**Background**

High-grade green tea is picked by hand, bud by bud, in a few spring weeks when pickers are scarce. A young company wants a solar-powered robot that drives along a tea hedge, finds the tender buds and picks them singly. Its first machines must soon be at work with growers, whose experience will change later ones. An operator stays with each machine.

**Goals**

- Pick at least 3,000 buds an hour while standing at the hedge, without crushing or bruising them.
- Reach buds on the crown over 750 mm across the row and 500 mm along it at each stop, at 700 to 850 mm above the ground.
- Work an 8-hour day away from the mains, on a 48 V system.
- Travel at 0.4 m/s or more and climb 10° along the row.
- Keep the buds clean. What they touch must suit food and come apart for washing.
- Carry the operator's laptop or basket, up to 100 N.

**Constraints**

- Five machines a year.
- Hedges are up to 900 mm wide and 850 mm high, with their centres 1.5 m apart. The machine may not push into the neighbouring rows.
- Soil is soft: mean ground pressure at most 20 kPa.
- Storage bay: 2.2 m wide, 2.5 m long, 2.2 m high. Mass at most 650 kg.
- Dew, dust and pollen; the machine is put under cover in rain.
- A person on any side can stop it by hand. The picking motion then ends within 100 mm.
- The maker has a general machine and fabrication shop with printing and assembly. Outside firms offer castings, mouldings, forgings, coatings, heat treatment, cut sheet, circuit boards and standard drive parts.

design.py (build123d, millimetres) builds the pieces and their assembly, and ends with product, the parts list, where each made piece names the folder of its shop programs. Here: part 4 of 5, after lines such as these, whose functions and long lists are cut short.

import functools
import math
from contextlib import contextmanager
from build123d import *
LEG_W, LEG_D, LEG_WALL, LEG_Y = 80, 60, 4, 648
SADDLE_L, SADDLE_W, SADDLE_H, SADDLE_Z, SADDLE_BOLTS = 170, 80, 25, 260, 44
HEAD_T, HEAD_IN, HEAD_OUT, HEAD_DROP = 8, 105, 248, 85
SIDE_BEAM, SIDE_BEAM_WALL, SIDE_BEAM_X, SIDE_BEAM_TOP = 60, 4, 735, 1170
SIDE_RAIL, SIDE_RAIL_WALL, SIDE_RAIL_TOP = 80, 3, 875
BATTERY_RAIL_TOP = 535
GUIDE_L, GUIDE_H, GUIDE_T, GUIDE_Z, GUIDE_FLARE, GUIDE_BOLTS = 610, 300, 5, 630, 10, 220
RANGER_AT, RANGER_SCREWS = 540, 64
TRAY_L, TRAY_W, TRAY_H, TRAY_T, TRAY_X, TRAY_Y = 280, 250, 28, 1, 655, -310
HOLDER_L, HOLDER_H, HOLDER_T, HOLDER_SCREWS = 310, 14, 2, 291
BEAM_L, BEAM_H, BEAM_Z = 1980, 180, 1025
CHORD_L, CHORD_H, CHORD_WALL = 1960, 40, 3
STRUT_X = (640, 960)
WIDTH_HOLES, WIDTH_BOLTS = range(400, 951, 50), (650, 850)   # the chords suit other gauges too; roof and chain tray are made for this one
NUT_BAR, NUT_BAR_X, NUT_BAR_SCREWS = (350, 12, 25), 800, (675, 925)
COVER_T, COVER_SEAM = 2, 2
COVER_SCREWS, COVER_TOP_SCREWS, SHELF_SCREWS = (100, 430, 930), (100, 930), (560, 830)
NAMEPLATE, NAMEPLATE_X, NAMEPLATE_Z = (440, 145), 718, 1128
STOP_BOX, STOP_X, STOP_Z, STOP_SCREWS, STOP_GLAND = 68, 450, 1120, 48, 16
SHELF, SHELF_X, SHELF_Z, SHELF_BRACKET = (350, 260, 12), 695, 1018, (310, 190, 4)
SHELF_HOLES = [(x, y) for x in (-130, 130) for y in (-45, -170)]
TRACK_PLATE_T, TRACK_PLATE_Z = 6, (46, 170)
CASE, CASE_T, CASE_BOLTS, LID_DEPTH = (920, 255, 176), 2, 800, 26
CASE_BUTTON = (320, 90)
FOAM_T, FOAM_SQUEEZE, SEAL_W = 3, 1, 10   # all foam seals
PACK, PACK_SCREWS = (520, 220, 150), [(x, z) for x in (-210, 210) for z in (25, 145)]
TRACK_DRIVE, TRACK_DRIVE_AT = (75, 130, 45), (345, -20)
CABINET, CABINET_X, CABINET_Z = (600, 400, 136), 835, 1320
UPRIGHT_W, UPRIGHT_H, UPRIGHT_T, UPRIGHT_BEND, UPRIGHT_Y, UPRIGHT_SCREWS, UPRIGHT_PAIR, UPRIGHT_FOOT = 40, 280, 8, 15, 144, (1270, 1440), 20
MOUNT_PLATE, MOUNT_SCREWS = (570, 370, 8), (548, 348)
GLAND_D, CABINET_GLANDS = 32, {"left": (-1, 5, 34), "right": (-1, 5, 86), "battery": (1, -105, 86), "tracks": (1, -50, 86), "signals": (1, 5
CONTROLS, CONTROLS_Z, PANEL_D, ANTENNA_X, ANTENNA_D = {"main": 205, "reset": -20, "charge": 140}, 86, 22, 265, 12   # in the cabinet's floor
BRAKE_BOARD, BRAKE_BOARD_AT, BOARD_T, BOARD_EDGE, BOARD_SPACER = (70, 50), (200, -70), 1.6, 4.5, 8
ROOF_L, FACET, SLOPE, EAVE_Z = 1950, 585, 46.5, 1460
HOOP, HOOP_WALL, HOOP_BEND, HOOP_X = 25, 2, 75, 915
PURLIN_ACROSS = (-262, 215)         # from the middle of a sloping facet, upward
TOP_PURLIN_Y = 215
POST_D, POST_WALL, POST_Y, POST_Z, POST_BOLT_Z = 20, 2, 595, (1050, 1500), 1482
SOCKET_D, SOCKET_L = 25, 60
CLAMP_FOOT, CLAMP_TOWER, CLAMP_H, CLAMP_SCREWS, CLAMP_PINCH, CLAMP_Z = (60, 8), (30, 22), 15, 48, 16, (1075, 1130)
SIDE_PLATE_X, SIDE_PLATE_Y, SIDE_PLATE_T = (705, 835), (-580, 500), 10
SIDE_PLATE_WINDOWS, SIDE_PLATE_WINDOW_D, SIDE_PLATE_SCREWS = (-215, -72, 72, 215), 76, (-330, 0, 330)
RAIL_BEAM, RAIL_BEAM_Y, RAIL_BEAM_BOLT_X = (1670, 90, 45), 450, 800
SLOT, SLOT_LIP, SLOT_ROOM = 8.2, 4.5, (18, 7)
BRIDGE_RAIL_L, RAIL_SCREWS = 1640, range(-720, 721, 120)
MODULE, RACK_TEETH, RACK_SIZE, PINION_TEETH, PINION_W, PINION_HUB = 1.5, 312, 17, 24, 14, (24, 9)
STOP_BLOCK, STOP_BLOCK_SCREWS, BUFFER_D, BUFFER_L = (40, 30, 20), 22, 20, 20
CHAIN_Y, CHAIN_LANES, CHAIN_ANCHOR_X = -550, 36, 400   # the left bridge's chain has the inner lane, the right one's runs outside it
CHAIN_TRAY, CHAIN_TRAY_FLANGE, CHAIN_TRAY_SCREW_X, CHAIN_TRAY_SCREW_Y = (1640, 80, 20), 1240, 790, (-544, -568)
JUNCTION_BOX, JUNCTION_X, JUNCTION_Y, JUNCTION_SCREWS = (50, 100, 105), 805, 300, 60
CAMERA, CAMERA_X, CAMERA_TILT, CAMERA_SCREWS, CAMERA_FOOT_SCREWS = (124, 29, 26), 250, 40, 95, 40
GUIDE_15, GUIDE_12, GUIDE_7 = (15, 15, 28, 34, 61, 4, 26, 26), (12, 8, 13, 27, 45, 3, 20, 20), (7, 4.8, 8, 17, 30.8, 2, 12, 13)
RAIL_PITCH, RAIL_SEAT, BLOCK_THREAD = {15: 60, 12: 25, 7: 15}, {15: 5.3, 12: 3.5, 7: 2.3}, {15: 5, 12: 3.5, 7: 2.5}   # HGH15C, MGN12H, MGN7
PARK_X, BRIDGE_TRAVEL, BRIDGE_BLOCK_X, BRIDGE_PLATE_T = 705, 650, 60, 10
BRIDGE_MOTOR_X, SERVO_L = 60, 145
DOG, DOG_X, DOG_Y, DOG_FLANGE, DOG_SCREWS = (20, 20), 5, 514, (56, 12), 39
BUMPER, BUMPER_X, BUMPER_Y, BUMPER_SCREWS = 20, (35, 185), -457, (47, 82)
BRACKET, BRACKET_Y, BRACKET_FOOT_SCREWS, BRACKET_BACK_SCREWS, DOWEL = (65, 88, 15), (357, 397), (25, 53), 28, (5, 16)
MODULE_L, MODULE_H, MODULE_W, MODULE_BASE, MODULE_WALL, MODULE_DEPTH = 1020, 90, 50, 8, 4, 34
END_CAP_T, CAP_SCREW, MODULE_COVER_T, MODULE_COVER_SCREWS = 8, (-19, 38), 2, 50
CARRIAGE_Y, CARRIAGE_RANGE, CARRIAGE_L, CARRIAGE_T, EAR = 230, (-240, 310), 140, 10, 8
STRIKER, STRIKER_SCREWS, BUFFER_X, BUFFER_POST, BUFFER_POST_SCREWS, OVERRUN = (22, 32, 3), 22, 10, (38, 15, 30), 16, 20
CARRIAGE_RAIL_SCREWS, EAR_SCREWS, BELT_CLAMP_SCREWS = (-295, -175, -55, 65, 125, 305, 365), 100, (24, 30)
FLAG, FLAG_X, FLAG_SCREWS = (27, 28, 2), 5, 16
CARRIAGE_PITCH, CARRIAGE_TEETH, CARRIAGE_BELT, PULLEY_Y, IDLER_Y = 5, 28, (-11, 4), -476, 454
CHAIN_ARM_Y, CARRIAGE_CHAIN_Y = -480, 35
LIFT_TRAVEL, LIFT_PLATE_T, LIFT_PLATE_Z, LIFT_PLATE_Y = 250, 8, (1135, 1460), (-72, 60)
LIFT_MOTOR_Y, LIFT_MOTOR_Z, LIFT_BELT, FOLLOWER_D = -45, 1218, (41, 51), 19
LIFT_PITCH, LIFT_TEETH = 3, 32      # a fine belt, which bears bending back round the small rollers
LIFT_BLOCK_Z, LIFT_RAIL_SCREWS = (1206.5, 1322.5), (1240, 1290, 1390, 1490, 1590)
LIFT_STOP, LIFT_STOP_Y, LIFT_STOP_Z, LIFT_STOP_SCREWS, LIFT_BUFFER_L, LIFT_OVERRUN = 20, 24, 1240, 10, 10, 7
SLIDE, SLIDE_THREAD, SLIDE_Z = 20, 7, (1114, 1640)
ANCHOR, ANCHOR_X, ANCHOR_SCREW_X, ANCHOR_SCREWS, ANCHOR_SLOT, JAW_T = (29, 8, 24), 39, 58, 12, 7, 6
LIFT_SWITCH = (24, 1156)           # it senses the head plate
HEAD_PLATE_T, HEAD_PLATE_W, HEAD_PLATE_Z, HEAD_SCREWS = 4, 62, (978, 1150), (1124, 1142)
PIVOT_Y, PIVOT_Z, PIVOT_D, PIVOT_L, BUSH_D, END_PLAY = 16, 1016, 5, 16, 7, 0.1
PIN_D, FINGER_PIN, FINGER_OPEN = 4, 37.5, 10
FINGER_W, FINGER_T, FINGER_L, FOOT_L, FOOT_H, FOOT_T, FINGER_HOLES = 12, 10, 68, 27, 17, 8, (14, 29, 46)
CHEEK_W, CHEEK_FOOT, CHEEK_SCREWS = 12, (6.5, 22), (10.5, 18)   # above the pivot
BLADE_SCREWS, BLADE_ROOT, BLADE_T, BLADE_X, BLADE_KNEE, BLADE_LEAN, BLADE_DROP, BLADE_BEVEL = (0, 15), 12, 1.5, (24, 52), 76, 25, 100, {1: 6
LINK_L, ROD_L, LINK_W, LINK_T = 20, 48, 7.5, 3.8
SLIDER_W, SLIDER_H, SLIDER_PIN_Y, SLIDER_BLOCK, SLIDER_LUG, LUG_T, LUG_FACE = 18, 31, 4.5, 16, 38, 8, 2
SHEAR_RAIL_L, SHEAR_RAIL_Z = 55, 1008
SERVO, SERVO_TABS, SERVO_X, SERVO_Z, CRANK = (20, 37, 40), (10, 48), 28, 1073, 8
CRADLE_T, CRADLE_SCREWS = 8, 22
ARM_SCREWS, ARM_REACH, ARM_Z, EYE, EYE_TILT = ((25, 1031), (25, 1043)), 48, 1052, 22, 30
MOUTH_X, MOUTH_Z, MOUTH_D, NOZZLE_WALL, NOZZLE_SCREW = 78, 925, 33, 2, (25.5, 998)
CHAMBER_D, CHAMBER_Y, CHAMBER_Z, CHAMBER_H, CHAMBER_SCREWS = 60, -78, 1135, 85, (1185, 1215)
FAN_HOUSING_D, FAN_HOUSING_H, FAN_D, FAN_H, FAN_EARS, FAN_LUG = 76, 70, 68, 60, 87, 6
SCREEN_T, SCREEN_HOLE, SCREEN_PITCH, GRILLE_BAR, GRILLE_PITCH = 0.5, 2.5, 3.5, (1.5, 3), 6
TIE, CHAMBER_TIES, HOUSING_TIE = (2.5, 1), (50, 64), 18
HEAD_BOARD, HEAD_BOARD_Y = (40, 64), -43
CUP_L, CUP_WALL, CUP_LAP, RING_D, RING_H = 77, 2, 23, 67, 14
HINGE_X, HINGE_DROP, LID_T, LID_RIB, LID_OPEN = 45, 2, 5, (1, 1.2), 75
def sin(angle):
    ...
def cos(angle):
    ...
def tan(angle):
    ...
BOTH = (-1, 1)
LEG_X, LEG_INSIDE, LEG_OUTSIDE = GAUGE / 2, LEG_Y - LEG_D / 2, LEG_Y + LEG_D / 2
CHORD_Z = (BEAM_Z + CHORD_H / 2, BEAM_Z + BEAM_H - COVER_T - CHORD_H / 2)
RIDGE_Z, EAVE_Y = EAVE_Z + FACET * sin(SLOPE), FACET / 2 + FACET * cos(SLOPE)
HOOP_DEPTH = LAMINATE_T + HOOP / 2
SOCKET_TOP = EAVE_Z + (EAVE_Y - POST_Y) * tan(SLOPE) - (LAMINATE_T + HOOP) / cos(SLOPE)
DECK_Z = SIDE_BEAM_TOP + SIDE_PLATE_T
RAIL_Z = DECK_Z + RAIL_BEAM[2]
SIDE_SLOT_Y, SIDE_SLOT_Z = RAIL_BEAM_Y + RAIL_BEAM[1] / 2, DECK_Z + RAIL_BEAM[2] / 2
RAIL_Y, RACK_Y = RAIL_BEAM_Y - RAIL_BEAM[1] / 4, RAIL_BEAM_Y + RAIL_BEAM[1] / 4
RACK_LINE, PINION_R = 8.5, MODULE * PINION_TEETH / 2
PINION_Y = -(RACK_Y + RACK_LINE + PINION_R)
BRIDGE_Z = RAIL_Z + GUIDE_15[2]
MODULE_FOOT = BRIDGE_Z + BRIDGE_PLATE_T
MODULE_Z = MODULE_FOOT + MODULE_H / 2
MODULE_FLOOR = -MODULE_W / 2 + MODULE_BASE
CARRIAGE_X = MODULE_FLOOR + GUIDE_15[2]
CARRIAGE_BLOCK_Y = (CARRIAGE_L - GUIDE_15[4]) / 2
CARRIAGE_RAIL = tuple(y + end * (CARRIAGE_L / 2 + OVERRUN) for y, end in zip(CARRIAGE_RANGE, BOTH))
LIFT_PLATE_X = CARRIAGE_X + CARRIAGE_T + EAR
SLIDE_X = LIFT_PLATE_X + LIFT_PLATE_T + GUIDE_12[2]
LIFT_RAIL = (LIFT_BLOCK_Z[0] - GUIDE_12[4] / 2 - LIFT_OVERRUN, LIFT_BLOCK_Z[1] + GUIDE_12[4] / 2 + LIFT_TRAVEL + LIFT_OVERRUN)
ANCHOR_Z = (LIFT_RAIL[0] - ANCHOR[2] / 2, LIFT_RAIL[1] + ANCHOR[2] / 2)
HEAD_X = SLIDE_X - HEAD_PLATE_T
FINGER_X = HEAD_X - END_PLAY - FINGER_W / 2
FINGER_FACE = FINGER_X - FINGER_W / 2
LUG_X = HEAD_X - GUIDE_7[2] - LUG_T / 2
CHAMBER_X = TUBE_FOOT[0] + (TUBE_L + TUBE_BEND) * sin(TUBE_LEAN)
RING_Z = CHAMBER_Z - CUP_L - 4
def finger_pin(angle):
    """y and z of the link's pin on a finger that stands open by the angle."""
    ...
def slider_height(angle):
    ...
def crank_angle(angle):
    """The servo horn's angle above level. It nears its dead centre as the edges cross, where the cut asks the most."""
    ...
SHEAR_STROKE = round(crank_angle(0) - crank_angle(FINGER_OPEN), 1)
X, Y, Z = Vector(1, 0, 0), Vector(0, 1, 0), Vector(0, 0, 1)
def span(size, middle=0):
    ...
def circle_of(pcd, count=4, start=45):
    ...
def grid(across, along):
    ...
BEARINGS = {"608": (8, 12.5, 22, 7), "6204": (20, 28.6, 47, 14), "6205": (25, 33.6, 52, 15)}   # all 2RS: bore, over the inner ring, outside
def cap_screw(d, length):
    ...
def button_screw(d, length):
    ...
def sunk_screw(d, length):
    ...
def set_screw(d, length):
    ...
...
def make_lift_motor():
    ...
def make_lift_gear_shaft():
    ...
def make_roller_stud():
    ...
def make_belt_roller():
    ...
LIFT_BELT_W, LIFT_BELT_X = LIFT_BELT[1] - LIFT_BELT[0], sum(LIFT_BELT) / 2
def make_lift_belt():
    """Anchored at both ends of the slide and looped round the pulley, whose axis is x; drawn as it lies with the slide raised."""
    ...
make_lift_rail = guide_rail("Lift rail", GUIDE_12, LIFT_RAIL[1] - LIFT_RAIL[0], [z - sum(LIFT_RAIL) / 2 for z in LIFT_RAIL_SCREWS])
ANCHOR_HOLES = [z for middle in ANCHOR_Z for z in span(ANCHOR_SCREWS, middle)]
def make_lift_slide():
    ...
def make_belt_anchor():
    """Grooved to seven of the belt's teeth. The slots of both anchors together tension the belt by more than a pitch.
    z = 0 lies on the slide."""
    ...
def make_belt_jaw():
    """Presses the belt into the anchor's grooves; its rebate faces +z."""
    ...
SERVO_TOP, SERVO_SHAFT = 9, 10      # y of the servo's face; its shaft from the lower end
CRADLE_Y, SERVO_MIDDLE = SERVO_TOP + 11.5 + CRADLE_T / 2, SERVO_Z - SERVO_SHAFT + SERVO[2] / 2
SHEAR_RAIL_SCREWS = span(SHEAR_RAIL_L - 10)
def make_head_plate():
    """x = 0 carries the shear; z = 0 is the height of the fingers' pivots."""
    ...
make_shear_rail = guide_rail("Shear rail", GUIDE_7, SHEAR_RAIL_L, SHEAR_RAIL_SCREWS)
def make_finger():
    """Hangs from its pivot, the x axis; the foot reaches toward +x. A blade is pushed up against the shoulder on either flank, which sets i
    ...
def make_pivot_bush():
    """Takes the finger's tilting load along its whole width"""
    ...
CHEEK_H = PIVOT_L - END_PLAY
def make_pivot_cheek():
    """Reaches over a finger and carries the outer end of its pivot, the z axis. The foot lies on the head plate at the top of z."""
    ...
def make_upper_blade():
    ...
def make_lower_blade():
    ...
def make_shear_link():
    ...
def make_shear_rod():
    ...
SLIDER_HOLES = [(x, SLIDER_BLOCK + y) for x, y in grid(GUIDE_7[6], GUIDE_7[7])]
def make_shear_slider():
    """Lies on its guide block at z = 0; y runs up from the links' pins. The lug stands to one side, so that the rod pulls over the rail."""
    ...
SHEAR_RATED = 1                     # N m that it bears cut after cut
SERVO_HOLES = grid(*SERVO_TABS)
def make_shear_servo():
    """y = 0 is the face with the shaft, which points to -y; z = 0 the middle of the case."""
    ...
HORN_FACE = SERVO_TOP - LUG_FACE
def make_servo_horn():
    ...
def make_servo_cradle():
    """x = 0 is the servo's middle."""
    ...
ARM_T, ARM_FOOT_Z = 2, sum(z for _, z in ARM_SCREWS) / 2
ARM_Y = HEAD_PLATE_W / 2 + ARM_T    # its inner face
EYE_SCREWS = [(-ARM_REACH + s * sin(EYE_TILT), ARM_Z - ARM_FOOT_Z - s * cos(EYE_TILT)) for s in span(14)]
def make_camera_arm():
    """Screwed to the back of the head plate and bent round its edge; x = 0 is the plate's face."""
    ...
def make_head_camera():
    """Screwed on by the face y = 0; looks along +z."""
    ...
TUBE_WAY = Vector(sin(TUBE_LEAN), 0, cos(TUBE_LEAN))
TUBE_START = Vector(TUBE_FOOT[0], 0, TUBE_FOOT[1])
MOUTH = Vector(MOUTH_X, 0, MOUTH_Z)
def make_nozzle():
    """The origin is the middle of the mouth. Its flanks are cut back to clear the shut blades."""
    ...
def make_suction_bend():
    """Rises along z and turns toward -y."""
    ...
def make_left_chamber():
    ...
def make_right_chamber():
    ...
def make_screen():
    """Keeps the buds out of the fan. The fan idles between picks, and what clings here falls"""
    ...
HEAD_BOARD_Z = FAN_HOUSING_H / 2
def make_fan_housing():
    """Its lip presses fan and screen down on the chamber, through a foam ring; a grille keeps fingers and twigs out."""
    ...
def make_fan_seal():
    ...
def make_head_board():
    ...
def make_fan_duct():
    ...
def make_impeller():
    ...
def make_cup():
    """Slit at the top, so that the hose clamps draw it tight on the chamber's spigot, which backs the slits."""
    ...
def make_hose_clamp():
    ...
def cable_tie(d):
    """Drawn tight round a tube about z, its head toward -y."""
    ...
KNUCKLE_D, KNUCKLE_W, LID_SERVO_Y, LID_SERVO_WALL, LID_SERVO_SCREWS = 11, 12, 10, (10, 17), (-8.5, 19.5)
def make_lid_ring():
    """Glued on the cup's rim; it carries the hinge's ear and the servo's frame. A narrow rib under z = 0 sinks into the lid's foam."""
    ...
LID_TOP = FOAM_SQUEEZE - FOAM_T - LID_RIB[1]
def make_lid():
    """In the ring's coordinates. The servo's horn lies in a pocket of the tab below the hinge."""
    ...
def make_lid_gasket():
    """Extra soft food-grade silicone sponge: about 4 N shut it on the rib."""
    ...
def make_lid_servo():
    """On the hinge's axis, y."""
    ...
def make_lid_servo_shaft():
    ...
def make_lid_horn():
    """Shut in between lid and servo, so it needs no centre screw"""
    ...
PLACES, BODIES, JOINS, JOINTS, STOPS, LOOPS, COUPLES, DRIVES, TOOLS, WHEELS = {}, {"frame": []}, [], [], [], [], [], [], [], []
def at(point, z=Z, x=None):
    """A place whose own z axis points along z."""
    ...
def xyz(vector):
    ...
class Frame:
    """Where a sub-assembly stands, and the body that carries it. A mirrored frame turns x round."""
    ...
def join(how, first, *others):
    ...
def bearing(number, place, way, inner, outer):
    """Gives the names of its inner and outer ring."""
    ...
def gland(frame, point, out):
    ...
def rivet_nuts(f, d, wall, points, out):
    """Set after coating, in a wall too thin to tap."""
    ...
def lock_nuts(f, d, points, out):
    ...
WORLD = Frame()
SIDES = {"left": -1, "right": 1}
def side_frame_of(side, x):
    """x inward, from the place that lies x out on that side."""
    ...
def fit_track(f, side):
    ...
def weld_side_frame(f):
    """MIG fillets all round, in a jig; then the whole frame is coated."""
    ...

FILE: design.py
def open_case(f, make, size):
    box = f.put(make, (0, 0, 0))
    for out in BOTH:
        rivet_nuts(f, 4, box, [(out * size[0] / 2, y, size[2] + 2 * CASE_T - LID_SCREW) for s, y in lid_screws(size) if s == out], X * out)


def line_lid(f, make, seal, size):
    lid = f.put(make, at((0, 0, size[2] + 2 * CASE_T), -Z, -X))
    join("glue", lid, f.put(lid_seal(seal, size), (0, 0, size[2] + CASE_T - FOAM_T), -Z, 40))


def screw_case(f, size):
    for out in BOTH:
        f.screws(button_screw(4, 12), [(out * (size[0] / 2 + CASE_T + LID_GAP), y, size[2] + 2 * CASE_T - LID_SCREW) for s, y in lid_screws(size) if s == out], X * out)


def case_frame(side):
    """Both cases are the same, and open toward -x. Each has a stop button in its lid and one in the wall opposite, so that one faces outward on either flank."""
    return Frame(at((SIDES[side] * LEG_X + CASE_MIDDLE, 0, BATTERY_RAIL_TOP + CASE[1] / 2), -X, -Y))


def fit_battery(side):
    f, floor = case_frame(side), -CASE[1] / 2
    with f.group(f"{side} battery", Z, 250):
        open_case(f, make_battery_case, CASE)
        f.put(make_track_drive, (*TRACK_DRIVE_AT, CASE_T), Z, 200)
        ears = [Vector(TRACK_DRIVE_AT) + Y * y for y in unit_ears(TRACK_DRIVE)]
        f.screws(button_screw(4, 10), ears, -Z)
        lock_nuts(f, 4, [ear + Z * (CASE_T + 2) for ear in ears], Z)
        for out in (X, -X):
            gland(f, out * CASE[0] / 2 + Z * CASE_MIDDLE, out)
        f.put(make_side_stop_button, at((*CASE_BUTTON, 0), -Z), -Z, 50)
        f.put(ring_nut(PANEL_D), at((*CASE_BUTTON, CASE_T), Z), Z, 50)
    f.put(lock_nut(8), [at((x, floor + CASE_T, CASE_MIDDLE), Y) for x in span(CASE_BOLTS)], Z, 120)
    f.screws(cap_screw(8, 16), [(x, floor - SIDE_RAIL_WALL, CASE_MIDDLE) for x in span(CASE_BOLTS)], -Y, SIDE_RAIL + 20)
    f.put(make_battery_pack, (0, 0, 0), Z, 200)
    f.screws(cap_screw(6, 12), [(x, floor, z) for x, z in PACK_SCREWS], -Y)
    with f.group(f"{side} battery lid", Z, 80):
        line_lid(f, make_battery_lid, "Case seal", CASE)
        f.put(make_side_stop_button, (*CASE_BUTTON, CASE[2] + 2 * CASE_T), Z, 50)
        f.put(ring_nut(PANEL_D), at((*CASE_BUTTON, CASE[2] + CASE_T), -Z), -Z, 50)
    screw_case(f, CASE)


def fit_side(side):
    f = side_frame_of(side, LEG_X)
    with f.group(f"{side} side", -X, 600):
        with f.group(f"{side} side frame", Z, 100):
            weld_side_frame(f)
        fit_battery(side)
        with f.group(f"{side} track unit", -Z, 250):
            fit_track(f, side)
        for out in (X, -X):
            f.screws(cap_screw(12, 25), [out * (SADDLE_L / 2 + TRACK_PLATE_T) + Vector(0, y, SADDLE_Z + SADDLE_H / 2) for end in BOTH for y in span(SADDLE_BOLTS, end * LEG_Y)], out)
        g = f.shifted((0, LEG_OUTSIDE, GUIDE_Z))
        g.put(make_branch_guide, (0, 0, 0), Y, even="Z")
        g.screws(bolt(8, 20), [(0, GUIDE_T, z) for z in span(GUIDE_BOLTS)], Y)
        g.put(make_range_sensor, at(RANGER_SEAT, GUIDE_NORMAL, GUIDE_WAY), GUIDE_NORMAL)
        g.screws(cap_screw(4, 8), [RANGER_SEAT + GUIDE_NORMAL * 3 + GUIDE_WAY * s for s in span(RANGER_SCREWS)], GUIDE_NORMAL)
        holder = f.put(make_tray_holder, (LEG_X - TRAY_X, TRAY_Y, SIDE_RAIL_TOP), even="Y")
        f.screws(cap_screw(5, 12), [(0, y, SIDE_RAIL_TOP + HOLDER_T) for y in span(HOLDER_SCREWS, TRAY_Y)], Z, HOLDER_H)
        join("rests", f.put(make_bud_tray, (LEG_X - TRAY_X, TRAY_Y, SIDE_RAIL_TOP + HOLDER_T)), holder)


def beam_frame(end):
    """The front beam is the rear one turned half round."""
    return Frame(Rot(0, 0, 90 + 90 * end) * Pos(0, -LEG_Y, 0))


def fit_cross_beam(end, name):
    f, face = beam_frame(end), -LEG_D / 2 - COVER_T
    with f.group(name, Z, 250):
        bottom = f.put(make_bottom_chord, (0, 0, CHORD_Z[0]))
        struts = f.put(make_strut, [(side * x, 0, sum(CHORD_Z) / 2) for x in STRUT_X for side in BOTH])
        top = f.put(make_top_chord, (0, 0, CHORD_Z[1]))
        for chord_copy in (bottom, top):
            join("weld", chord_copy, *struts)
        rivet_nuts(f, 5, bottom, [(x, -LEG_D / 2, CHORD_Z[0]) for x in (*COVER_SCREWS, *SHELF_SCREWS, *(-x for x in COVER_SCREWS))], -Y)
        rivet_nuts(f, 5, top, [(side * x, 0, CHORD_Z[1] + CHORD_H / 2) for x in COVER_TOP_SCREWS for side in BOTH], Z)
        for side in BOTH:
            f.put(make_nut_bar, [at((side * NUT_BAR_X, LEG_D / 2 - CHORD_WALL - NUT_BAR[1] / 2, z), Z * side, X * side) for z in CHORD_Z], X * side, 400)
            f.screws(sunk_screw(3, 10), [(side * x, LEG_D / 2, z) for x in NUT_BAR_SCREWS for z in CHORD_Z], Y)
        covers = [f.put(make, (0, -LEG_D / 2, BEAM_Z), -Y) for make in (make_plain_cover, make_stop_cover)]
        f.screws(button_screw(5, 12), [(x, face, CHORD_Z[0]) for x in (*COVER_SCREWS, *(-x for x in COVER_SCREWS), *SHELF_SCREWS * (end > 0))], -Y)
        f.screws(button_screw(5, 12), [(side * x, 0, BEAM_Z + BEAM_H) for x in COVER_TOP_SCREWS for side in BOTH], Z)
        join("glue", covers[1], f.put(make_nameplate, at((NAMEPLATE_X, face, NAMEPLATE_Z), -Y), -Y))  # foam tape
        with f.unit(-Y):
            f.put(make_stop_box, at((STOP_X, face, STOP_Z), -Y))
            f.put(make_stop_knob, at((STOP_X, face - 42, STOP_Z), -Y))
        f.screws(cap_screw(4, 10), [(x, -LEG_D / 2, STOP_Z) for x in span(STOP_SCREWS, STOP_X)], Y)
        f.put(cable_gland(STOP_GLAND), at((STOP_X, -LEG_D / 2, STOP_Z), Y), Y, 80)


def bolt_cross_beams(side):
    for end in BOTH:
        WORLD.screws(cap_screw(12, 25), [(SIDES[side] * x, end * (LEG_INSIDE - HEAD_T), z) for x in WIDTH_BOLTS for z in CHORD_Z], Y * -end)


def fit_shelf():
    f, t = WORLD.shifted((SHELF_X, -LEG_OUTSIDE - COVER_T, SHELF_Z)), SHELF_BRACKET[2]
    f.put(make_shelf_bracket, (0, 0, 0), -Y)
    f.screws(button_screw(5, 16), [(x - SHELF_X, -t, CHORD_Z[0] - SHELF_Z) for x in SHELF_SCREWS], -Y)
    f.put(make_shelf, (0, 0, 0))
    f.screws(sunk_screw(5, 25), [(x, y, SHELF[2]) for x, y in SHELF_HOLES], Z)
    lock_nuts(f, 5, [(x, y, -t) for x, y in SHELF_HOLES], -Z)


def bridge_frame(side):
    return side_frame_of(side, PARK_X)


STOP_BLOCK_X = PARK_X - DOG_X + DOG[0] / 2 + BUFFER_L + STOP_BLOCK[0] / 2   # a third block at the middle serves both bridges
BRIDGE_SWITCH_X = PARK_X - DOG_X


def fit_rail_beam(end):
    """Each beam carries a rail and three stops; the rear one the rack, the front one the home switches and the cameras. Gives the rack, and the stops from left to right.
    The rear rail and the rack are set straight with a gauge; the front rail follows a bridge that is run along it, and is tightened last."""
    f, top, bottom, out, rack = WORLD, RAIL_Z - SLOT_LIP, DECK_Z + SLOT_LIP, Y * end, None
    slot, places = Vector(0, end * SIDE_SLOT_Y, SIDE_SLOT_Z), (-STOP_BLOCK_X, 0, STOP_BLOCK_X)
    with f.group("rear rail beam" if end < 0 else "front rail beam", Z, 150):
        f.put(make_rail_beam, (0, end * RAIL_BEAM_Y, SIDE_SLOT_Z))
        f.put(make_nut_strip, [(0, end * y, top) for y in (RAIL_Y, RACK_Y)[:1 + (end < 0)]], X, RAIL_BEAM[0])
        with f.unit(Z):
            f.put(make_bridge_rail, (0, end * RAIL_Y, RAIL_Z))
            for side in SIDES:
                bridge_frame(side).on(f"{side} bridge").put(guide_block(GUIDE_15), [(x, end * RAIL_Y, RAIL_Z) for x in span(2 * BRIDGE_BLOCK_X)], even="Y")
        f.screws(cap_screw(4, 20), [(x, end * RAIL_Y, RAIL_Z + GUIDE_15[1] - RAIL_SEAT[15]) for x in RAIL_SCREWS], Z)
        for x in (-STOP_BLOCK_X, -BRIDGE_SWITCH_X, 0, BRIDGE_SWITCH_X, STOP_BLOCK_X):
            if x in places:
                f.put(slot_nut(6), [at(slot + X * s - out * SLOT_LIP, out, X) for s in span(STOP_BLOCK_SCREWS, x)], X, RAIL_BEAM[0])
            elif end > 0:           # the switch senses the dog of the parked bridge
                f.put(slot_nut(3), at(slot + X * x - out * SLOT_LIP, out, X), X, RAIL_BEAM[0])
                fit_switch(f, slot + X * x, out, -Z, 16)
        stops = f.put(make_stop_block, [at(slot + X * x, out, X) for x in places], out, 40)
        f.screws(sunk_screw(6, 40), [slot + X * s + out * STOP_BLOCK[1] for x in places for s in span(STOP_BLOCK_SCREWS, x)], out)
        if end < 0:
            rack = f.put(make_rack, (0, -RACK_Y, RAIL_Z))
            f.screws(cap_screw(4, 20), [(x, -RACK_Y, RAIL_Z + RACK_SIZE - RACK_SEAT) for x in RAIL_SCREWS], Z)
        else:
            f.put(slot_nut(5), [at((x + dx, RAIL_Y, bottom), -Z) for x in span(2 * CAMERA_X) for dx in span(CAMERA_FOOT_SCREWS)], X, RAIL_BEAM[0])
            for x in span(2 * CAMERA_X):
                c = f.shifted((x, RAIL_Y, DECK_Z))
                with c.group(f"camera at {x:g}", -Z, 80):
                    c.put(make_camera_bracket, (0, 0, 0))
                    c.put(make_stereo_camera, at(CAMERA_BACK + CAMERA_VIEW * 3, CAMERA_VIEW, X), CAMERA_VIEW, 40)
                    c.screws(button_screw(4, 8), [CAMERA_BACK + X * dx for dx in span(CAMERA_SCREWS)], -CAMERA_VIEW)
                c.screws(cap_screw(5, 14), [(dx, 0, -3) for dx in span(CAMERA_FOOT_SCREWS)], -Z)
        for side in BOTH:
            f.put(slot_nut(8), [at((side * RAIL_BEAM_BOLT_X, end * y, bottom), -Z) for y in (RAIL_Y, RACK_Y)], X * side, 70)
    f.screws(cap_screw(8, 20), [(side * RAIL_BEAM_BOLT_X, end * y, SIDE_BEAM_TOP) for side in BOTH for y in (RAIL_Y, RACK_Y)], -Z, 200)
    return rack, stops


def fit_chain_end(f, point, way, sheet=0):
    """The chain leaves it along way. sheet: the thickness of what it stands on, where that takes nuts."""
    places = [Vector(point) + way * s for s in CHAIN_END_SCREWS]
    f.put(make_chain_end, at(point, Z, way), even="Y")
    f.screws(button_screw(4, 12 if sheet else 8), [place + Z * 3 for place in places], Z)
    if sheet:
        lock_nuts(f, 4, [place - Z * sheet for place in places], -Z)


def fit_gantry():
    for side in SIDES:
        f = side_frame_of(side, SIDE_PLATE_MIDDLE)
        f.put(make_side_plate, (0, 0, DECK_Z - SIDE_PLATE_T / 2), even="Z")
        f.screws(cap_screw(8, 25), [(SIDE_PLATE_MIDDLE - SIDE_BEAM_X, y, DECK_Z) for y in SIDE_PLATE_SCREWS], Z)
        f.put(make_junction_box, [(SIDE_PLATE_MIDDLE - JUNCTION_X, y, SIDE_BEAM_TOP) for y in span(2 * JUNCTION_Y)], -Z, 120, "Y")
        f.screws(button_screw(5, 16), [(SIDE_PLATE_MIDDLE - JUNCTION_X, y, DECK_Z) for y in JUNCTION_HOLES], Z)
    WORLD.put(make_chain_tray, (0, 0, DECK_Z))
    WORLD.screws(button_screw(5, 10), [(x, y, DECK_Z + 2) for x in span(2 * CHAIN_TRAY_SCREW_X) for y in CHAIN_TRAY_SCREW_Y], Z)
    for side, sign in SIDES.items():
        fit_chain_end(WORLD, (sign * CHAIN_ANCHOR_X, CHAIN_LANE[side], DECK_Z + 2), -X, 2)
    (rack, rear), (_, front) = fit_rail_beam(-1), fit_rail_beam(1)
    return rack, (rear, front)


def fit_switch(f, point, up, along, screw=10):
    """Its lead leaves along that way."""
    f.put(make_home_switch, at(point, up, along), up, 30, "Y")
    f.screws(sunk_screw(3, screw), [Vector(point) + up * 5], up)


def fit_guide(f, blocks, make_rail, guide, middle, up, along, screws, screw, places):
    """A rail on this frame's body with its blocks on another, and the rail's screws; screws and places are measured along it."""
    with f.unit(up, 60):
        f.put(make_rail, at(middle, up, along), even="Y")
        names = blocks.put(guide_block(guide), [at(Vector(middle) + along * s, up, along * (1 if s == places[0] else -1)) for s in places], even="Y")
    f.screws(screw, [Vector(middle) + along * s + up * (guide[1] - RAIL_SEAT[guide[0]]) for s in screws], up)
    return names


def fit_pulley(f, pitch, teeth, bore, width, point, up, key_way):
    pulley = f.put(timing_pulley(pitch, teeth, bore, width), at(point, up, key_way), up, 50, "Y")
    f.put(set_screw(4, 6), at(Vector(point) - key_way * (bore / 2 + 6), -key_way), -key_way, 20)
    return pulley


def fit_shear(f, side):
    """The servo lifts the slider through the rod; the links then draw the fingers together. 25 N on both edges ask at most 0.8 N m of it, without friction."""
    low, crank = slider_height(FINGER_OPEN), crank_angle(FINGER_OPEN)
    plate = f.put(make_head_plate, (HEAD_X, 0, PIVOT_Z))
    slider = f.joint(f"{side} slider", "slide", (HEAD_X - GUIDE_7[1], 0, low + SLIDER_BLOCK), Z, range=[0, round(slider_height(0) - low, 2)])
    fit_guide(f, slider, make_shear_rail, GUIDE_7, (HEAD_X, 0, SHEAR_RAIL_Z), -X, Z, SHEAR_RAIL_SCREWS, cap_screw(2, 6), [low + SLIDER_BLOCK - SHEAR_RAIL_Z])
    slider.put(make_shear_slider, at((HEAD_X - GUIDE_7[2], 0, low), -X, -Y), -X, 40)
    slider.screws(cap_screw(2, 6), [(FINGER_FACE, y, low + z) for y, z in SLIDER_HOLES], -X)
    shaft, way = Vector(SERVO_X, SERVO_TOP, SERVO_Z), Vector(cos(crank), 0, sin(crank))
    horn = f.joint(f"{side} shear", "hinge", shaft, -Y, range=[0, SHEAR_STROKE])
    f.put(make_servo_cradle, (SERVO_X, CRADLE_Y, SERVO_MIDDLE), -X, 50)
    f.screws(cap_screw(3, 10), [(SLIDE_X, CRADLE_Y, z) for z in span(CRADLE_SCREWS, SERVO_MIDDLE)], X)
    with f.unit(-X, 50):
        motor = f.put(make_shear_servo, (SERVO_X, SERVO_TOP, SERVO_MIDDLE)), horn.put(make_servo_horn, at(shaft, -Y, way))
    f.screws(cap_screw(3, 8), [(SERVO_X + x, SERVO_TOP + 9, SERVO_MIDDLE + z) for x, z in SERVO_HOLES], -Y)
    out = -Y * (0.1 + LINK_T / 2)
    pin, lug = shaft + way * CRANK - Y * HORN_FACE, Vector(LUG_X, LUG_FACE, low + SLIDER_LUG)
    rod = horn.joint(f"{side} rod", "hinge", pin + out, Y)
    rod.put(make_shear_rod, at(pin + out, Y, lug - pin), -Y, 30)
    horn.screws(shoulder_screw(PIN_D, 4), [pin + out * 2], -Y)
    slider.screws(shoulder_screw(PIN_D, 4), [lug + out * 2], -Y)
    LOOPS.append({"between": [rod.body, slider.body], "at": xyz(f.point(lug + out)), "axis": [0, 1, 0]})
    out = -X * (0.1 + LINK_T / 2)
    for s, word, make_blade in ((1, "upper", make_upper_blade), (-1, "lower", make_lower_blade)):
        pivot = Vector(FINGER_X, s * PIVOT_Y, PIVOT_Z)
        finger = f.joint(f"{side} {word} finger", "hinge", pivot, X * -s)
        swung = Frame(f.origin * Pos(pivot) * Rot(s * FINGER_OPEN, 0, 0), body=finger.body)
        with f.group(finger.body, Y * s, 40):
            join("press", swung.put(make_finger, (0, 0, 0)), swung.put(make_pivot_bush, at((0, 0, 0), X), -X, 20))
            swung.put(make_blade, (0, 0, 0), Y * s, 40)
            swung.screws(cap_screw(4, 8), [(x, s * (FOOT_T / 2 + BLADE_T), BLADE_ROOT / 2 - FINGER_L) for x in BLADE_SCREWS], Y * s)
        f.put(make_pivot_cheek, at((HEAD_X - CHEEK_H, s * PIVOT_Y, PIVOT_Z), X, Y), Y * s, 40)
        f.screws(shoulder_screw(PIVOT_D, PIVOT_L), [(HEAD_X - PIVOT_L, s * PIVOT_Y, PIVOT_Z)], -X)
        f.screws(cap_screw(3, 10), [(SLIDE_X, s * PIVOT_Y, PIVOT_Z + z) for z in CHEEK_SCREWS], X)   # tightened once the pivot has lined the cheek up
        y, z = finger_pin(FINGER_OPEN)
        top, bottom = Vector(FINGER_FACE, s * SLIDER_PIN_Y, low), Vector(FINGER_FACE, s * y, z)
        tie = slider.joint(f"{side} {word} link", "hinge", top + out, X)
        tie.put(make_shear_link, at(top + out, X, bottom - top), -X, 30)
        slider.screws(shoulder_screw(PIN_D, 4), [top + out * 2], -X)
        finger.screws(shoulder_screw(PIN_D, 4), [bottom + out * 2], -X)
        LOOPS.append({"between": [tie.body, finger.body], "at": xyz(f.point(bottom + out)), "axis": [1, 0, 0]})
    f.put(make_camera_arm, (HEAD_X, 0, ARM_FOOT_Z), Y, 40)
    f.screws(cap_screw(3, 6), [(SLIDE_X + ARM_T, y, z) for y, z in ARM_SCREWS], X)
    f.put(make_head_camera, at((HEAD_X - ARM_REACH, ARM_Y, ARM_Z), (sin(EYE_TILT), 0, -cos(EYE_TILT)), (-cos(EYE_TILT), 0, -sin(EYE_TILT))), -X, 40)
    f.screws(cap_screw(3, 6), [(HEAD_X + x, ARM_Y + ARM_T, ARM_FOOT_Z + z) for x, z in EYE_SCREWS], Y)
    nozzle = f.put(make_nozzle, MOUTH, X, 80)
    f.screws(cap_screw(3, 6), [(SLIDE_X + 3, y, NOZZLE_SCREW[1]) for y in span(2 * NOZZLE_SCREW[0])], X)
    DRIVES.append({"joint": horn.body, "by": list(motor), "rated": SHEAR_RATED, "peak": 2.5, "speed": 400})
    TOOLS.append({"on": nozzle, "at": xyz(f.point((MOUTH_X, 0, PIVOT_Z - BLADE_DROP))), "payload_kg": 0.1})


def fit_chamber(f, side):
    """f stands on the chamber's axis, at the cup's shoulder."""
    g, top = f.turned((0, 0, 0)), Frame(Pos(f.point((0, 0, 0))), body=f.body)
    body = top.put(make_left_chamber if side == "left" else make_right_chamber, (0, 0, 0))
    top.put(make_screen, (0, 0, CHAMBER_H), Z, 30)
    fan = top.joint(f"{side} fan", "hinge", (0, 0, CHAMBER_H + 30), Z)
    with top.unit(Z, 30):
        motor = [frame.put(make, (0, 0, CHAMBER_H + SCREEN_T)) for frame, make in ((top, make_fan_duct), (fan, make_impeller))]
    top.put(make_fan_seal, (0, 0, CHAMBER_H + SCREEN_T + FAN_H), Z, 20)
    housing = top.put(make_fan_housing, (0, 0, CHAMBER_H), Z, 80)
    for held, d, z in [(body, CHAMBER_D, z) for z in CHAMBER_TIES] + [(housing, FAN_HOUSING_D, CHAMBER_H + HOUSING_TIE)]:
        join("tie", held, top.put(cable_tie(d), Pos(0, 0, z) * Rot(0, 0, -45 * SIDES[side]), in_place="tied"))
    top.screws(tapping_screw(2.9, 13), [(x, 0, CHAMBER_H + 3) for x in span(FAN_EARS)], Z)
    top.put(make_head_board, at((0, HEAD_BOARD_Y, CHAMBER_H + HEAD_BOARD_Z), -Y), -Y, 30)
    top.screws(tapping_screw(2.9, 9.5), [(x, HEAD_BOARD_Y - BOARD_T, CHAMBER_H + HEAD_BOARD_Z + z) for x, z in board_holes(HEAD_BOARD)], -Y)
    cup = g.put(make_cup, (0, 0, -CUP_L), -Z, 40)
    join("clamp", cup, body, *top.put(make_hose_clamp, [at((0, 0, z), Z, Y * -SIDES[side]) for z in (-21, -11)], -Z, 90))   # the cup comes off for washing
    g = g.shifted((0, 0, RING_Z - CHAMBER_Z))
    hinge = Vector(HINGE_X, 0, -HINGE_DROP)
    lid = g.joint(f"{side} lid", "hinge", hinge, -Y, range=[0, LID_OPEN])
    with g.group(f"{side} lid", -Z, 40):
        join("glue", cup, g.put(make_lid_ring, (0, 0, 0)))
        with g.group(f"{side} flap", -Z, 40):
            flap = lid.put(make_lid, (0, 0, 0))
            join("glue", flap, lid.put(make_lid_gasket, (0, 0, LID_TOP), Z, 20))  # silicone adhesive
            horn = lid.put(make_lid_horn, hinge, Y, 20)
        join("glue", flap, lid.put(make_lid_pin, at(hinge - Y * (KNUCKLE_W / 2 + 4.6), Y), -Y, 20))
        with g.unit(Y, 40):
            servo = [g.put(make_lid_servo, hinge), lid.put(make_lid_servo_shaft, hinge)]
        join("press", horn, servo[1])
        g.screws(tapping_screw(2.2, 9.5), [hinge + Vector(0, LID_SERVO_WALL[1] + 2.5, z) for z in LID_SERVO_SCREWS], Y)
    DRIVES.append({"joint": lid.body, "by": servo, "rated": 0.25, "peak": 0.35, "speed": 400})
    DRIVES.append({"joint": fan.body, "by": motor, "rated": 0.015, "peak": 0.03, "speed": 180000})

def fit_lift(f, side):
    """f: on the carriage."""
    name, face = f"{side} lift", LIFT_PLATE_X + LIFT_PLATE_T
    # Parked, the head stands over the side rail: it goes down only over the hedge
    lift = f.joint(name, "slide", (SLIDE_X - 6, 0, sum(LIFT_BLOCK_Z) / 2), -Z, range=[0, LIFT_TRAVEL], after={f"{side} bridge": 400})
    axis, middle = Vector(LIFT_PLATE_X, LIFT_MOTOR_Y, LIFT_MOTOR_Z), sum(LIFT_RAIL) / 2
    rotor = f.joint(f"{side} lift pulley", "hinge", axis + X * (LIFT_BELT_X - LIFT_PLATE_X), X)
    with f.group(name, X, 200):
        lift.put(make_lift_slide, (SLIDE_X + SLIDE / 2, 0, sum(SLIDE_Z) / 2), even="Y")
        fit_guide(lift, f, make_lift_rail, GUIDE_12, (SLIDE_X, 0, middle), -X, Z, [z - middle for z in LIFT_RAIL_SCREWS], cap_screw(3, 10), [z - middle for z in LIFT_BLOCK_Z])
        with f.group(f"{side} shear", -X, 150):
            fit_shear(lift.turned((0, 0, 0)), side)
        lift.screws(cap_screw(4, 10), [(HEAD_X, 0, z) for z in HEAD_SCREWS], -X)
        with f.group(f"{side} lift plate", -X, 60):
            f.put(make_lift_plate, (face - LIFT_PLATE_T / 2, 0, MODULE_Z))
            with f.unit(-X, 50):
                gearhead = f.put(make_lift_gearhead, at(axis, X, Y))
                f.put(make_lift_motor, at(axis, X, -Z), even="X")
                shaft = rotor.put(make_lift_gear_shaft, at(axis, X, Y), even="Y")
            f.screws(button_screw(4, 14), [(face, LIFT_MOTOR_Y + y, LIFT_MOTOR_Z + z) for y, z in circle_of(LIFT_PCD)], X)
            pulley = fit_pulley(rotor, LIFT_PITCH, LIFT_TEETH, 10, LIFT_BELT_W, axis + X * (LIFT_BELT_X - LIFT_PLATE_X), X, Y)
            for word, (y, z) in zip(("lower", "upper"), FOLLOWERS):
                roller = f.joint(f"{side} {word} belt roller", "hinge", (LIFT_BELT_X, y, z), X)
                with f.unit(X, 30):
                    f.put(make_roller_stud, at((face, y, z), X))
                    roller.put(make_belt_roller, at((face, y, z), X))
            fit_switch(f, (face, *LIFT_SWITCH), X, Z)
            with f.group(f"{side} lift stop", X, 40):
                f.put(make_lift_stop, (face, LIFT_STOP_Y, LIFT_STOP_Z), even="Y")
                buffers = [f.put(make_lift_buffer, at(Vector(SLIDE_X + SLIDE / 2, LIFT_STOP_Y, LIFT_STOP_Z) + out * LIFT_STOP / 2, out), out, 20) for out in (-Z, Z)]
            f.screws(cap_screw(5, 18), [(LIFT_PLATE_X, y, z) for y, z in LIFT_STOP_HOLES], -X)
            f.put(make_chain_bracket, (LIFT_PLATE_X, CHAIN_BRACKET_Y, LIFT_PLATE_Z[1]), -X, 40, "Y")
            f.screws(cap_screw(4, 10), [(LIFT_PLATE_X - 3, y, z) for y, z in CHAIN_BRACKET_SCREWS], -X)
            fit_chain_end(f, (TOP_WALL_X, CHAIN_BRACKET_Y, LIFT_PLATE_Z[1]), Y, 3)
        f.screws(make_washer_screw, [(LIFT_PLATE_X, y, z) for y, z in LIFT_BLOCK_HOLES], -X)
        dogs = lift.put(make_lift_dog, [(SLIDE_X + SLIDE / 2, SLIDE / 2, z) for z in LIFT_DOG_Z], Y, 60)
        lift.screws(cap_screw(5, 35), [(SLIDE_X + SLIDE / 2, SLIDE / 2 + LIFT_DOG_L, z) for z in LIFT_DOG_HOLES], Y)
        anchors = lift.put(make_belt_anchor, [at((ANCHOR_X, -SLIDE / 2, z), -Y, X) for z in ANCHOR_Z], -Y, 80, "Y")
        belt = f.put(make_lift_belt, axis + X * (LIFT_BELT_X - LIFT_PLATE_X), in_place="threaded")
        lift.put(make_belt_jaw, [at((ANCHOR_X, -SLIDE / 2 - ANCHOR[1], z), Y, X) for z in ANCHOR_Z], -Y, 80, "Y")
        lift.screws(cap_screw(4, 20), [(ANCHOR_SCREW_X, -SLIDE / 2 - ANCHOR[1] - JAW_T, z) for z in ANCHOR_HOLES], -Y)
    f.screws(cap_screw(4, 16), [(face, y, MODULE_Z + z) for y, z in EAR_HOLES], X)
    # The bend is only pushed into the sockets of nozzle and chamber, which shut it in: two screws free it for washing
    lift.put(make_suction_bend, at(TUBE_START, TUBE_WAY, Y.cross(TUBE_WAY)), TUBE_WAY, 40)
    with f.group(f"{side} chamber", -Y, 130):
        fit_chamber(lift.shifted((CHAMBER_X, CHAMBER_Y, CHAMBER_Z)), side)
    lift.screws(cap_screw(4, 10), [(SLIDE_X + SLIDE + 4, 0, z) for z in CHAMBER_SCREWS], X)
    STOPS.extend({"joint": name, "at": end, "between": [dog, buffer]} for end, dog, buffer in zip((0, LIFT_TRAVEL), dogs, buffers))
    COUPLES.append({"follows": rotor.body, "drive": name, "ratio": 360 / (LIFT_TEETH * LIFT_PITCH), "between": [pulley, anchors[0]], "belt": belt})
    DRIVES.append({"joint": name, "by": [gearhead, shaft], "rated": 90, "peak": 270, "speed": 600, "brake": True})


def fit_module_beam(m, side):
    """m: on the bridge, at the beam's middle. Gives the carriage's frame and its two buffers."""
    name, middle, back = f"{side} carriage", sum(CARRIAGE_RAIL) / 2, -MODULE_W / 2
    carriage = m.joint(name, "slide", (MODULE_FLOOR + 10, CARRIAGE_Y, 0), Y, range=[y - CARRIAGE_Y for y in CARRIAGE_RANGE])
    m.put(make_module_beam, (0, 0, 0), even="Z")
    fit_guide(m, carriage, make_carriage_rail, GUIDE_15, (MODULE_FLOOR, middle, 0), X, Y, [y - middle for y in CARRIAGE_RAIL_SCREWS], cap_screw(4, 16), span(2 * CARRIAGE_BLOCK_Y, CARRIAGE_Y - middle))
    buffers = []
    for end, y in zip(BOTH, BUFFER_POST_Y):
        with m.group(f"{side} buffer post at {y:g}", X, 60):
            m.put(make_buffer_post, (MODULE_FLOOR, y, 0), even="Y")
            buffers.append(m.put(make_buffer, at((BUFFER_X, y - end * BUFFER_POST[1] / 2, 0), Y * -end), Y * -end, 20))
        m.screws(cap_screw(5, 18), [(back, y, z) for z in span(BUFFER_POST_SCREWS)], -X)
    for y in BRACKET_PLACES:
        bracket = m.put(make_module_bracket, (back, y, -MODULE_H / 2), -X, 40, "Y")
        join("press", bracket, m.put(make_dowel, (back - DOWEL_X, y, -(MODULE_H + DOWEL[1]) / 2), -Z, 20))
    m.screws(cap_screw(5, 16), [(MODULE_FLOOR, y, z) for y in BRACKET_PLACES for z in span(2 * BRACKET_BACK_SCREWS)], X)
    return carriage, buffers


def fit_belt_drive(m, carriage, buffers, side):
    name, back, wheel = carriage.body, -MODULE_W / 2, Vector(CARRIAGE_BELT_X, IDLER_Y, 0)
    rotor = m.joint(f"{side} carriage pulley", "hinge", (CARRIAGE_BELT_X, PULLEY_Y, 0), X)
    idler = m.joint(f"{side} belt idler", "hinge", wheel, X)
    with m.unit(-X, 50):
        motor = [m.put(make_carriage_motor, at((back, PULLEY_Y, 0), X, Y), even="X"), rotor.put(make_carriage_motor_shaft, at((back, PULLEY_Y, 0), X, Y), even="Y")]
    m.screws(cap_screw(5, 16), [(back - 8, PULLEY_Y + y, z) for y, z in circle_of(SERVO_PCD)], -X)
    pulley = fit_pulley(rotor, CARRIAGE_PITCH, CARRIAGE_TEETH, 14, CARRIAGE_BELT_W, (CARRIAGE_BELT_X, PULLEY_Y, 0), X, Y)
    m.put(idler_spacer(IDLER_SPACERS[1]), at((MODULE_FLOOR, IDLER_Y, 0), X), X, 50)
    with m.group(idler.body, X, 50):
        rim = idler.put(make_belt_idler, at(wheel, X))
        for out in (-X, X):
            join("press", rim, bearing("608", at(wheel + out * IDLER_RIB / 2, out), out, m, idler)[1])
            if out.X < 0:
                m.put(idler_spacer(IDLER_RIB), at(wheel - X * IDLER_RIB / 2, X), X, 30)
    belt = m.put(make_carriage_belt, (CARRIAGE_BELT_X, (PULLEY_Y + IDLER_Y) / 2, 0), in_place="wound")  # an endless belt, laid round both wheels before the idler's screw goes in
    m.screws(cap_screw(8, 45), [wheel + X * (IDLER_RIB / 2 + BEARINGS["608"][3])], X)
    m.put(washer(8), at((back, IDLER_Y, 0), -X), -X, 20)
    lock_nuts(m, 8, [(back - 1.6, IDLER_Y, 0)], -X)
    c = carriage.shifted((CARRIAGE_X, CARRIAGE_Y, 0))
    with c.group(name, X, 60):
        clamp = c.put(make_belt_clamp, (0, 0, 0), even="Y")
        join("press", clamp, *c.put(make_insert, [at((0, y, BELT_CLAMP_SCREWS[1]), X) for y in span(BELT_CLAMP_SCREWS[0])], X, 20))  # heat-set
        c.put(make_carriage, at((0, 0, 0), X, Y), X, 40)
        c.screws(cap_screw(4, 12), [(CARRIAGE_T - CARRIAGE_SEAT, y, BELT_CLAMP_SCREWS[1]) for y in span(BELT_CLAMP_SCREWS[0])], X)
        for out, y, buffer in zip((-Y, Y), CARRIAGE_RANGE, buffers):
            seat = X * STRIKER_SCREW_X + out * CARRIAGE_L / 2
            STOPS.append({"joint": name, "at": y - CARRIAGE_Y, "between": [c.put(make_striker, at(seat, out, X), out, 20, "Y"), buffer]})
            c.screws(sunk_screw(3, 10), [seat + out * STRIKER[2] + Z * z for z in span(STRIKER_SCREWS)], out)
    c.screws(cap_screw(4, 10), [(CARRIAGE_T - CARRIAGE_SEAT, y, z) for y, z in CARRIAGE_HOLES], X)
    c.put(make_home_flag, (FLAG_X, 0, -MODULE_H / 2 - EAR - FLAG[2] / 2), -Z, 20, "Y")
    c.screws(button_screw(3, 8), [(FLAG_X, y, -MODULE_H / 2 - EAR - FLAG[2]) for y in span(FLAG_SCREWS)], -Z)
    for out in (Y, -Y):
        m.put(make_end_cap, out * (MODULE_L + END_CAP_T) / 2, out, 40, "Y")
        m.screws(cap_screw(5, 16), [out * (MODULE_L / 2 + END_CAP_T) + Vector(CAP_SCREW[0], 0, z) for z in span(2 * CAP_SCREW[1])], out)
    m.put(make_module_cover, (MODULE_W / 2 - MODULE_COVER_T / 2, 0, 0), X, 40)
    m.screws(button_screw(3, 8), [(MODULE_W / 2, y, z) for y, z in grid(MODULE_L + END_CAP_T, MODULE_COVER_SCREWS)], X)
    top = MODULE_H / 2
    fit_switch(m, (*CARRIAGE_SWITCH, -top), -Z, -Y)
    fit_chain_end(m, (TOP_WALL_X, CARRIAGE_CHAIN_Y, top), Y)
    m.put(make_chain_arm, (TOP_WALL_X, CHAIN_LANE[side] - CHAIN_Y, top + 1.5), Z, 40)
    m.screws(button_screw(4, 8), [(TOP_WALL_X, y, top + 3) for y in CHAIN_ARM_SCREWS], Z)
    fit_chain_end(m, (TOP_WALL_X, CHAIN_LANE[side], top + 3), X * SIDES[side], 3)
    COUPLES.append({"follows": rotor.body, "drive": name, "ratio": -360 / (CARRIAGE_TEETH * CARRIAGE_PITCH), "between": [pulley, clamp], "belt": belt})
    COUPLES.append({"follows": idler.body, "drive": rotor.body, "between": [rim, pulley], "belt": belt})
    DRIVES.append({"joint": name, "by": motor, "rated": 55, "peak": 165, "speed": 1000, "brake": True})


def fit_bridge(side, rack, stops):
    name, sign = f"{side} bridge", SIDES[side]
    # Both bridges share the rails, and their reaches overlap at the middle: the controller keeps them apart, and their bumpers if it fails
    f = bridge_frame(side).joint(name, "slide", (0, -RAIL_Y, RAIL_Z + 10), X, range=[0, BRIDGE_TRAVEL])
    axis, middle = Vector(BRIDGE_MOTOR_X, PINION_Y, MODULE_FOOT), BRIDGE_Z + BRIDGE_PLATE_T / 2
    rotor = f.joint(f"{side} pinion", "hinge", axis - Z * 28, Z)
    turn = 90 + math.degrees((BRIDGE_MOTOR_X - PARK_X) % RACK_PITCH / PINION_R)   # in mesh with the rack
    keyway = Vector(cos(turn), sin(turn), 0)
    with f.group(name, Z, 400, (Z * 25, X * 120)):
        carriage, buffers = fit_module_beam(f.shifted(Z * MODULE_Z), side)
        fit_belt_drive(f.shifted(Z * MODULE_Z), carriage, buffers, side)
        f.put(make_drive_plate, (0, 0, middle), -Z, 40, "Z")
        f.put(make_end_plate, (0, 0, middle), -Z, 40, "Z")
        f.screws(cap_screw(5, 18), [(-MODULE_W / 2 - x, y, BRIDGE_Z) for x in BRACKET_FOOT_SCREWS for y in BRACKET_PLACES], -Z)
        for y, blocks in zip(span(2 * DOG_Y), stops):
            f.put(make_bridge_dog, (DOG_X, y, BRIDGE_Z), -Z, 30)
            f.screws(cap_screw(6, 20), [(x, y, BRIDGE_Z - DOG_FLANGE[1]) for x in span(DOG_SCREWS, DOG_X)], -Z)
            for out, end, stop in ((-X, 0, blocks[1 + sign]), (X, BRIDGE_TRAVEL, blocks[1])):
                STOPS.append({"joint": name, "at": end, "between": [f.put(make_buffer, at(Vector(DOG_X, y, SIDE_SLOT_Z) + out * DOG[0] / 2, out), out, 20), stop]})
        f.put(make_bumper_bar, (0, BUMPER_Y, MODULE_FOOT + BUMPER / 2), Z, 40, "Y")
        f.screws(cap_screw(6, 30), [(x, BUMPER_Y, MODULE_FOOT + BUMPER) for x in BUMPER_SCREWS], Z)
        f.put(make_buffer, at((BUMPER_X[1], BUMPER_Y, MODULE_FOOT + BUMPER / 2), X), X, 20)
        with f.unit(Z, 150):
            gearhead = f.put(make_bridge_gearhead, at(axis, -Z, -X))
            f.put(make_bridge_motor, at(axis, -Z, -X))
            shaft = rotor.put(make_bridge_gear_shaft, at(axis, -Z, keyway), even="Y")
        f.screws(cap_screw(5, 18), [axis + Vector(x, y, -BRIDGE_PLATE_T) for x, y in circle_of(GEARHEAD_PCD)], -Z)
        pinion = rotor.put(make_pinion, at(axis - Z * (PINION_TOP + PINION_HUB[1]), -Z, keyway), -Z, 40, "Y")
        rotor.put(set_screw(4, 5), at(axis - Z * (PINION_TOP + PINION_HUB[1] / 2) - keyway * PINION_HUB[0] / 2, -keyway), -keyway, 20)
        fit_lift(carriage.shifted((0, CARRIAGE_Y, -MODULE_Z)), side)
    f.screws(cap_screw(4, 14), [(x, end * RAIL_Y + y, MODULE_FOOT) for end in BOTH for x, y in BLOCK_HOLES], Z)
    COUPLES.append({"follows": rotor.body, "drive": name, "ratio": math.degrees(1 / PINION_R), "between": [pinion, rack]})
    DRIVES.append({"joint": name, "by": [gearhead, shaft], "rated": 200, "peak": 600, "speed": 1000, "brake": True})


CABINET_FRAME, CABINET_DECK = Frame(at((CABINET_X, 0, CABINET_Z), X, Y)), CASE_T + MOUNT_PLATE[2]


def fit_cabinet():
    f, deck = CABINET_FRAME, CABINET_DECK
    with f.group("cabinet", Z, 300):
        open_case(f, make_cabinet, CABINET)
        for side, y, z in CABINET_GLANDS.values():
            gland(f, (side * CABINET[0] / 2, y, z), X * side)
        with f.group("mounting plate", Z, 160):
            f.put(make_mounting_plate, (0, 0, CASE_T))
            for unit, places in CABINET_UNITS:
                f.put(unit, [(x, y, deck) for x, y in places], Z, 120)
            f.screws(cap_screw(4, 8), [(x, y + ear, deck + 2) for unit, places in CABINET_UNITS for x, y in places for ear in unit_ears(unit.size)], Z)
            corners = [Vector(x, y, deck) + Vector(BRAKE_BOARD_AT) for x, y in board_holes(BRAKE_BOARD)]
            f.put(make_board_spacer, corners, Z, 120)
            f.put(make_brake_board, (*BRAKE_BOARD_AT, deck + BOARD_SPACER), Z, 120)
            f.screws(cap_screw(3, 14), [corner + Z * (BOARD_SPACER + BOARD_T) for corner in corners], Z)
        f.screws(button_screw(5, 10), [(x, y, 0) for x, y in grid(*MOUNT_SCREWS)], -Z)
        f.put(make_antenna, at((ANTENNA_X, -CABINET[1] / 2, CONTROLS_Z), -Y), -Y, 40)
        f.put(ring_nut(ANTENNA_D), at((ANTENNA_X, CASE_T - CABINET[1] / 2, CONTROLS_Z), Y), Y, 20)
        outside = {name: Vector(x, -CABINET[1] / 2, CONTROLS_Z) for name, x in CONTROLS.items()}
        f.put(make_main_switch, at(outside["main"] + Y * CASE_T, -Y), Y, 40)
        f.put(ring_nut(PANEL_D), at(outside["main"], -Y), -Y, 40)
        for name, make in (("reset", make_reset_button), ("charge", make_charging_socket)):
            f.put(make, at(outside[name], -Y), -Y, 40)
            f.put(ring_nut(PANEL_D), at(outside[name] + Y * CASE_T, Y), Y, 40)
        WORLD.put(make_cabinet_upright, [(CABINET_X, y, DECK_Z) for y in span(2 * UPRIGHT_Y)], -X, 40)
        f.screws(button_screw(6, 16), [(x, y, -UPRIGHT_T) for x, y in CABINET_SCREWS], -Z)
        with f.group("cabinet door", Z, 80):
            line_lid(f, make_cabinet_door, "Cabinet seal", CABINET)
        screw_case(f, CABINET)
    WORLD.screws(button_screw(6, 16), [(x, y, DECK_Z + UPRIGHT_T) for x in UPRIGHT_FOOT for y in span(2 * UPRIGHT_Y)], Z)


def facet(end):
    """The middle of a roof facet: z outward, x along the roof, y uphill. end: -1 rear, 0 top, 1 front."""
    if not end:
        return Pos(0, 0, RIDGE_Z)
    return Rot(0, 0, 90 + 90 * end) * Pos(0, -(FACET / 2 + EAVE_Y) / 2, (EAVE_Z + RIDGE_Z) / 2) * Rot(SLOPE, 0, 0)


def fit_roof():
    f, corners = WORLD, grid(2 * HOOP_X, 2 * POST_Y)
    for x, y in corners:
        end, out, seats = math.copysign(1, y), X * math.copysign(1, y), [Vector(x, y, z) for z in CLAMP_Z]
        clamps = f.put(make_post_clamp, [at(seat, Z, out) for seat in seats], Y * -end, 40)
        f.screws(cap_screw(6, 16), [seat + Vector(dx, end * (CLAMP_BACK - CLAMP_FOOT[1]), 0) for seat in seats for dx in span(CLAMP_SCREWS)], Y * -end)
        post = f.put(make_roof_post, (x, y, POST_Z[0]), Z, 200)
        f.screws(cap_screw(5, 25), [seat + out * CLAMP_TOWER[0] / 2 - Y * end * CLAMP_PINCH for seat in seats], out)
        join("press", post, f.put(make_post_plug, (x, y, POST_Z[0]), -Z, 40))
        for clamp in clamps:
            join("clamp", clamp, post)
    rows = [(end, across) for end in BOTH for across in PURLIN_ACROSS] + [(0, y) for y in span(2 * TOP_PURLIN_Y)]
    with f.group("roof", Z, 400):
        middle, purlins, hoops = f.put(make_hoop, (0, 0, RIDGE_Z - HOOP_DEPTH)), {}, {}
        for side in BOTH:
            purlins[side] = f.put(make_purlin, [facet(end) * Pos(side * (-1 if end > 0 else 1) * HOOP_X / 2, across, -HOOP_DEPTH) for end, across in rows], X * side)
            join("weld", middle, *purlins[side])
            hoops[side] = f.put(make_hoop, (side * HOOP_X, 0, RIDGE_Z - HOOP_DEPTH), X * side)
            sockets = f.put(make_post_socket, [at((side * HOOP_X, end * POST_Y, SOCKET_TOP), Z, X * end) for end in BOTH], -Z)
            join("weld", hoops[side], *purlins[side], *sockets)
        for end in (0, -1, 1):
            for side in BOTH:
                g = Frame(facet(end) * Rot(0, 0, 90 - 90 * side))
                with g.unit(Z):
                    laminate = [g.put(make, (0, 0, 0)) for make in (make_solar_laminate, make_solar_cells, make_solar_junction)][0]
                half = side * (-1 if end > 0 else 1)
                join("glue", laminate, hoops[half], *(purlin for purlin, row in zip(purlins[half], rows) if row[0] == end))  # polyurethane adhesive
    for side in BOTH:
        heads = [Vector(x + side * SOCKET_D / 2, y, POST_BOLT_Z) for x, y in corners if x * side > 0]
        f.screws(cap_screw(6, 35), heads, X * side)
        lock_nuts(f, 6, [head - X * side * SOCKET_D for head in heads], X * -side)


def fit_all():
    fit_side("left")
    fit_cross_beam(-1, "rear cross beam")
    fit_cross_beam(1, "front cross beam")
    bolt_cross_beams("left")
    fit_side("right")
    bolt_cross_beams("right")
    fit_shelf()
    rack, stops = fit_gantry()
    fit_cabinet()
    for side in SIDES:
        fit_bridge(side, rack, stops)
    fit_roof()


# ---------------------------------------------------------------- wiring

CABLES = []                         # a lead with several cores, or a conduit with several leads, is one cable
RED, ORANGE, PLAIN, DATA = "#c8281e rubber", "#e0641c rubber", "black rubber", "grey rubber"


def via(f, *points, bend=0):
    """Corners of a cable's way, on the frame's body. bend: their radius, if not the cable's usual one."""
    return [(f.body, f.point(point), bend) for point in points]


def cable(d, corners, finish=PLAIN):
    """Straight from corner to corner, each rounded to four diameters where the straights allow."""
    points = [corner[1] for corner in corners]
    ways = [(b - a).normalized() for a, b in zip(points, points[1:])]
    room = [(b - a).length / (1 if k in (0, len(ways) - 1) else 2) for k, (a, b) in enumerate(zip(points, points[1:]))]
    stations = [(corners[0][0], points[0], ways[0])]
    for k, (body, point, bend) in enumerate(corners[1:-1]):
        run = min((bend or 4 * d) * tan(ways[k].get_angle(ways[k + 1]) / 2), room[k], room[k + 1])
        stations += [(body, point - ways[k] * run, ways[k]), (body, point + ways[k + 1] * run, ways[k + 1])]
    stations.append((corners[-1][0], points[-1], ways[-1]))
    kept = [a for a, b in zip(stations, stations[1:]) if (a[1] - b[1]).length > 0.5] + stations[-1:]
    CABLES.append({"d": d, "finish": finish, "through": [[body, [round(v, 1) for v in point], xyz(way)] for body, point, way in kept]})
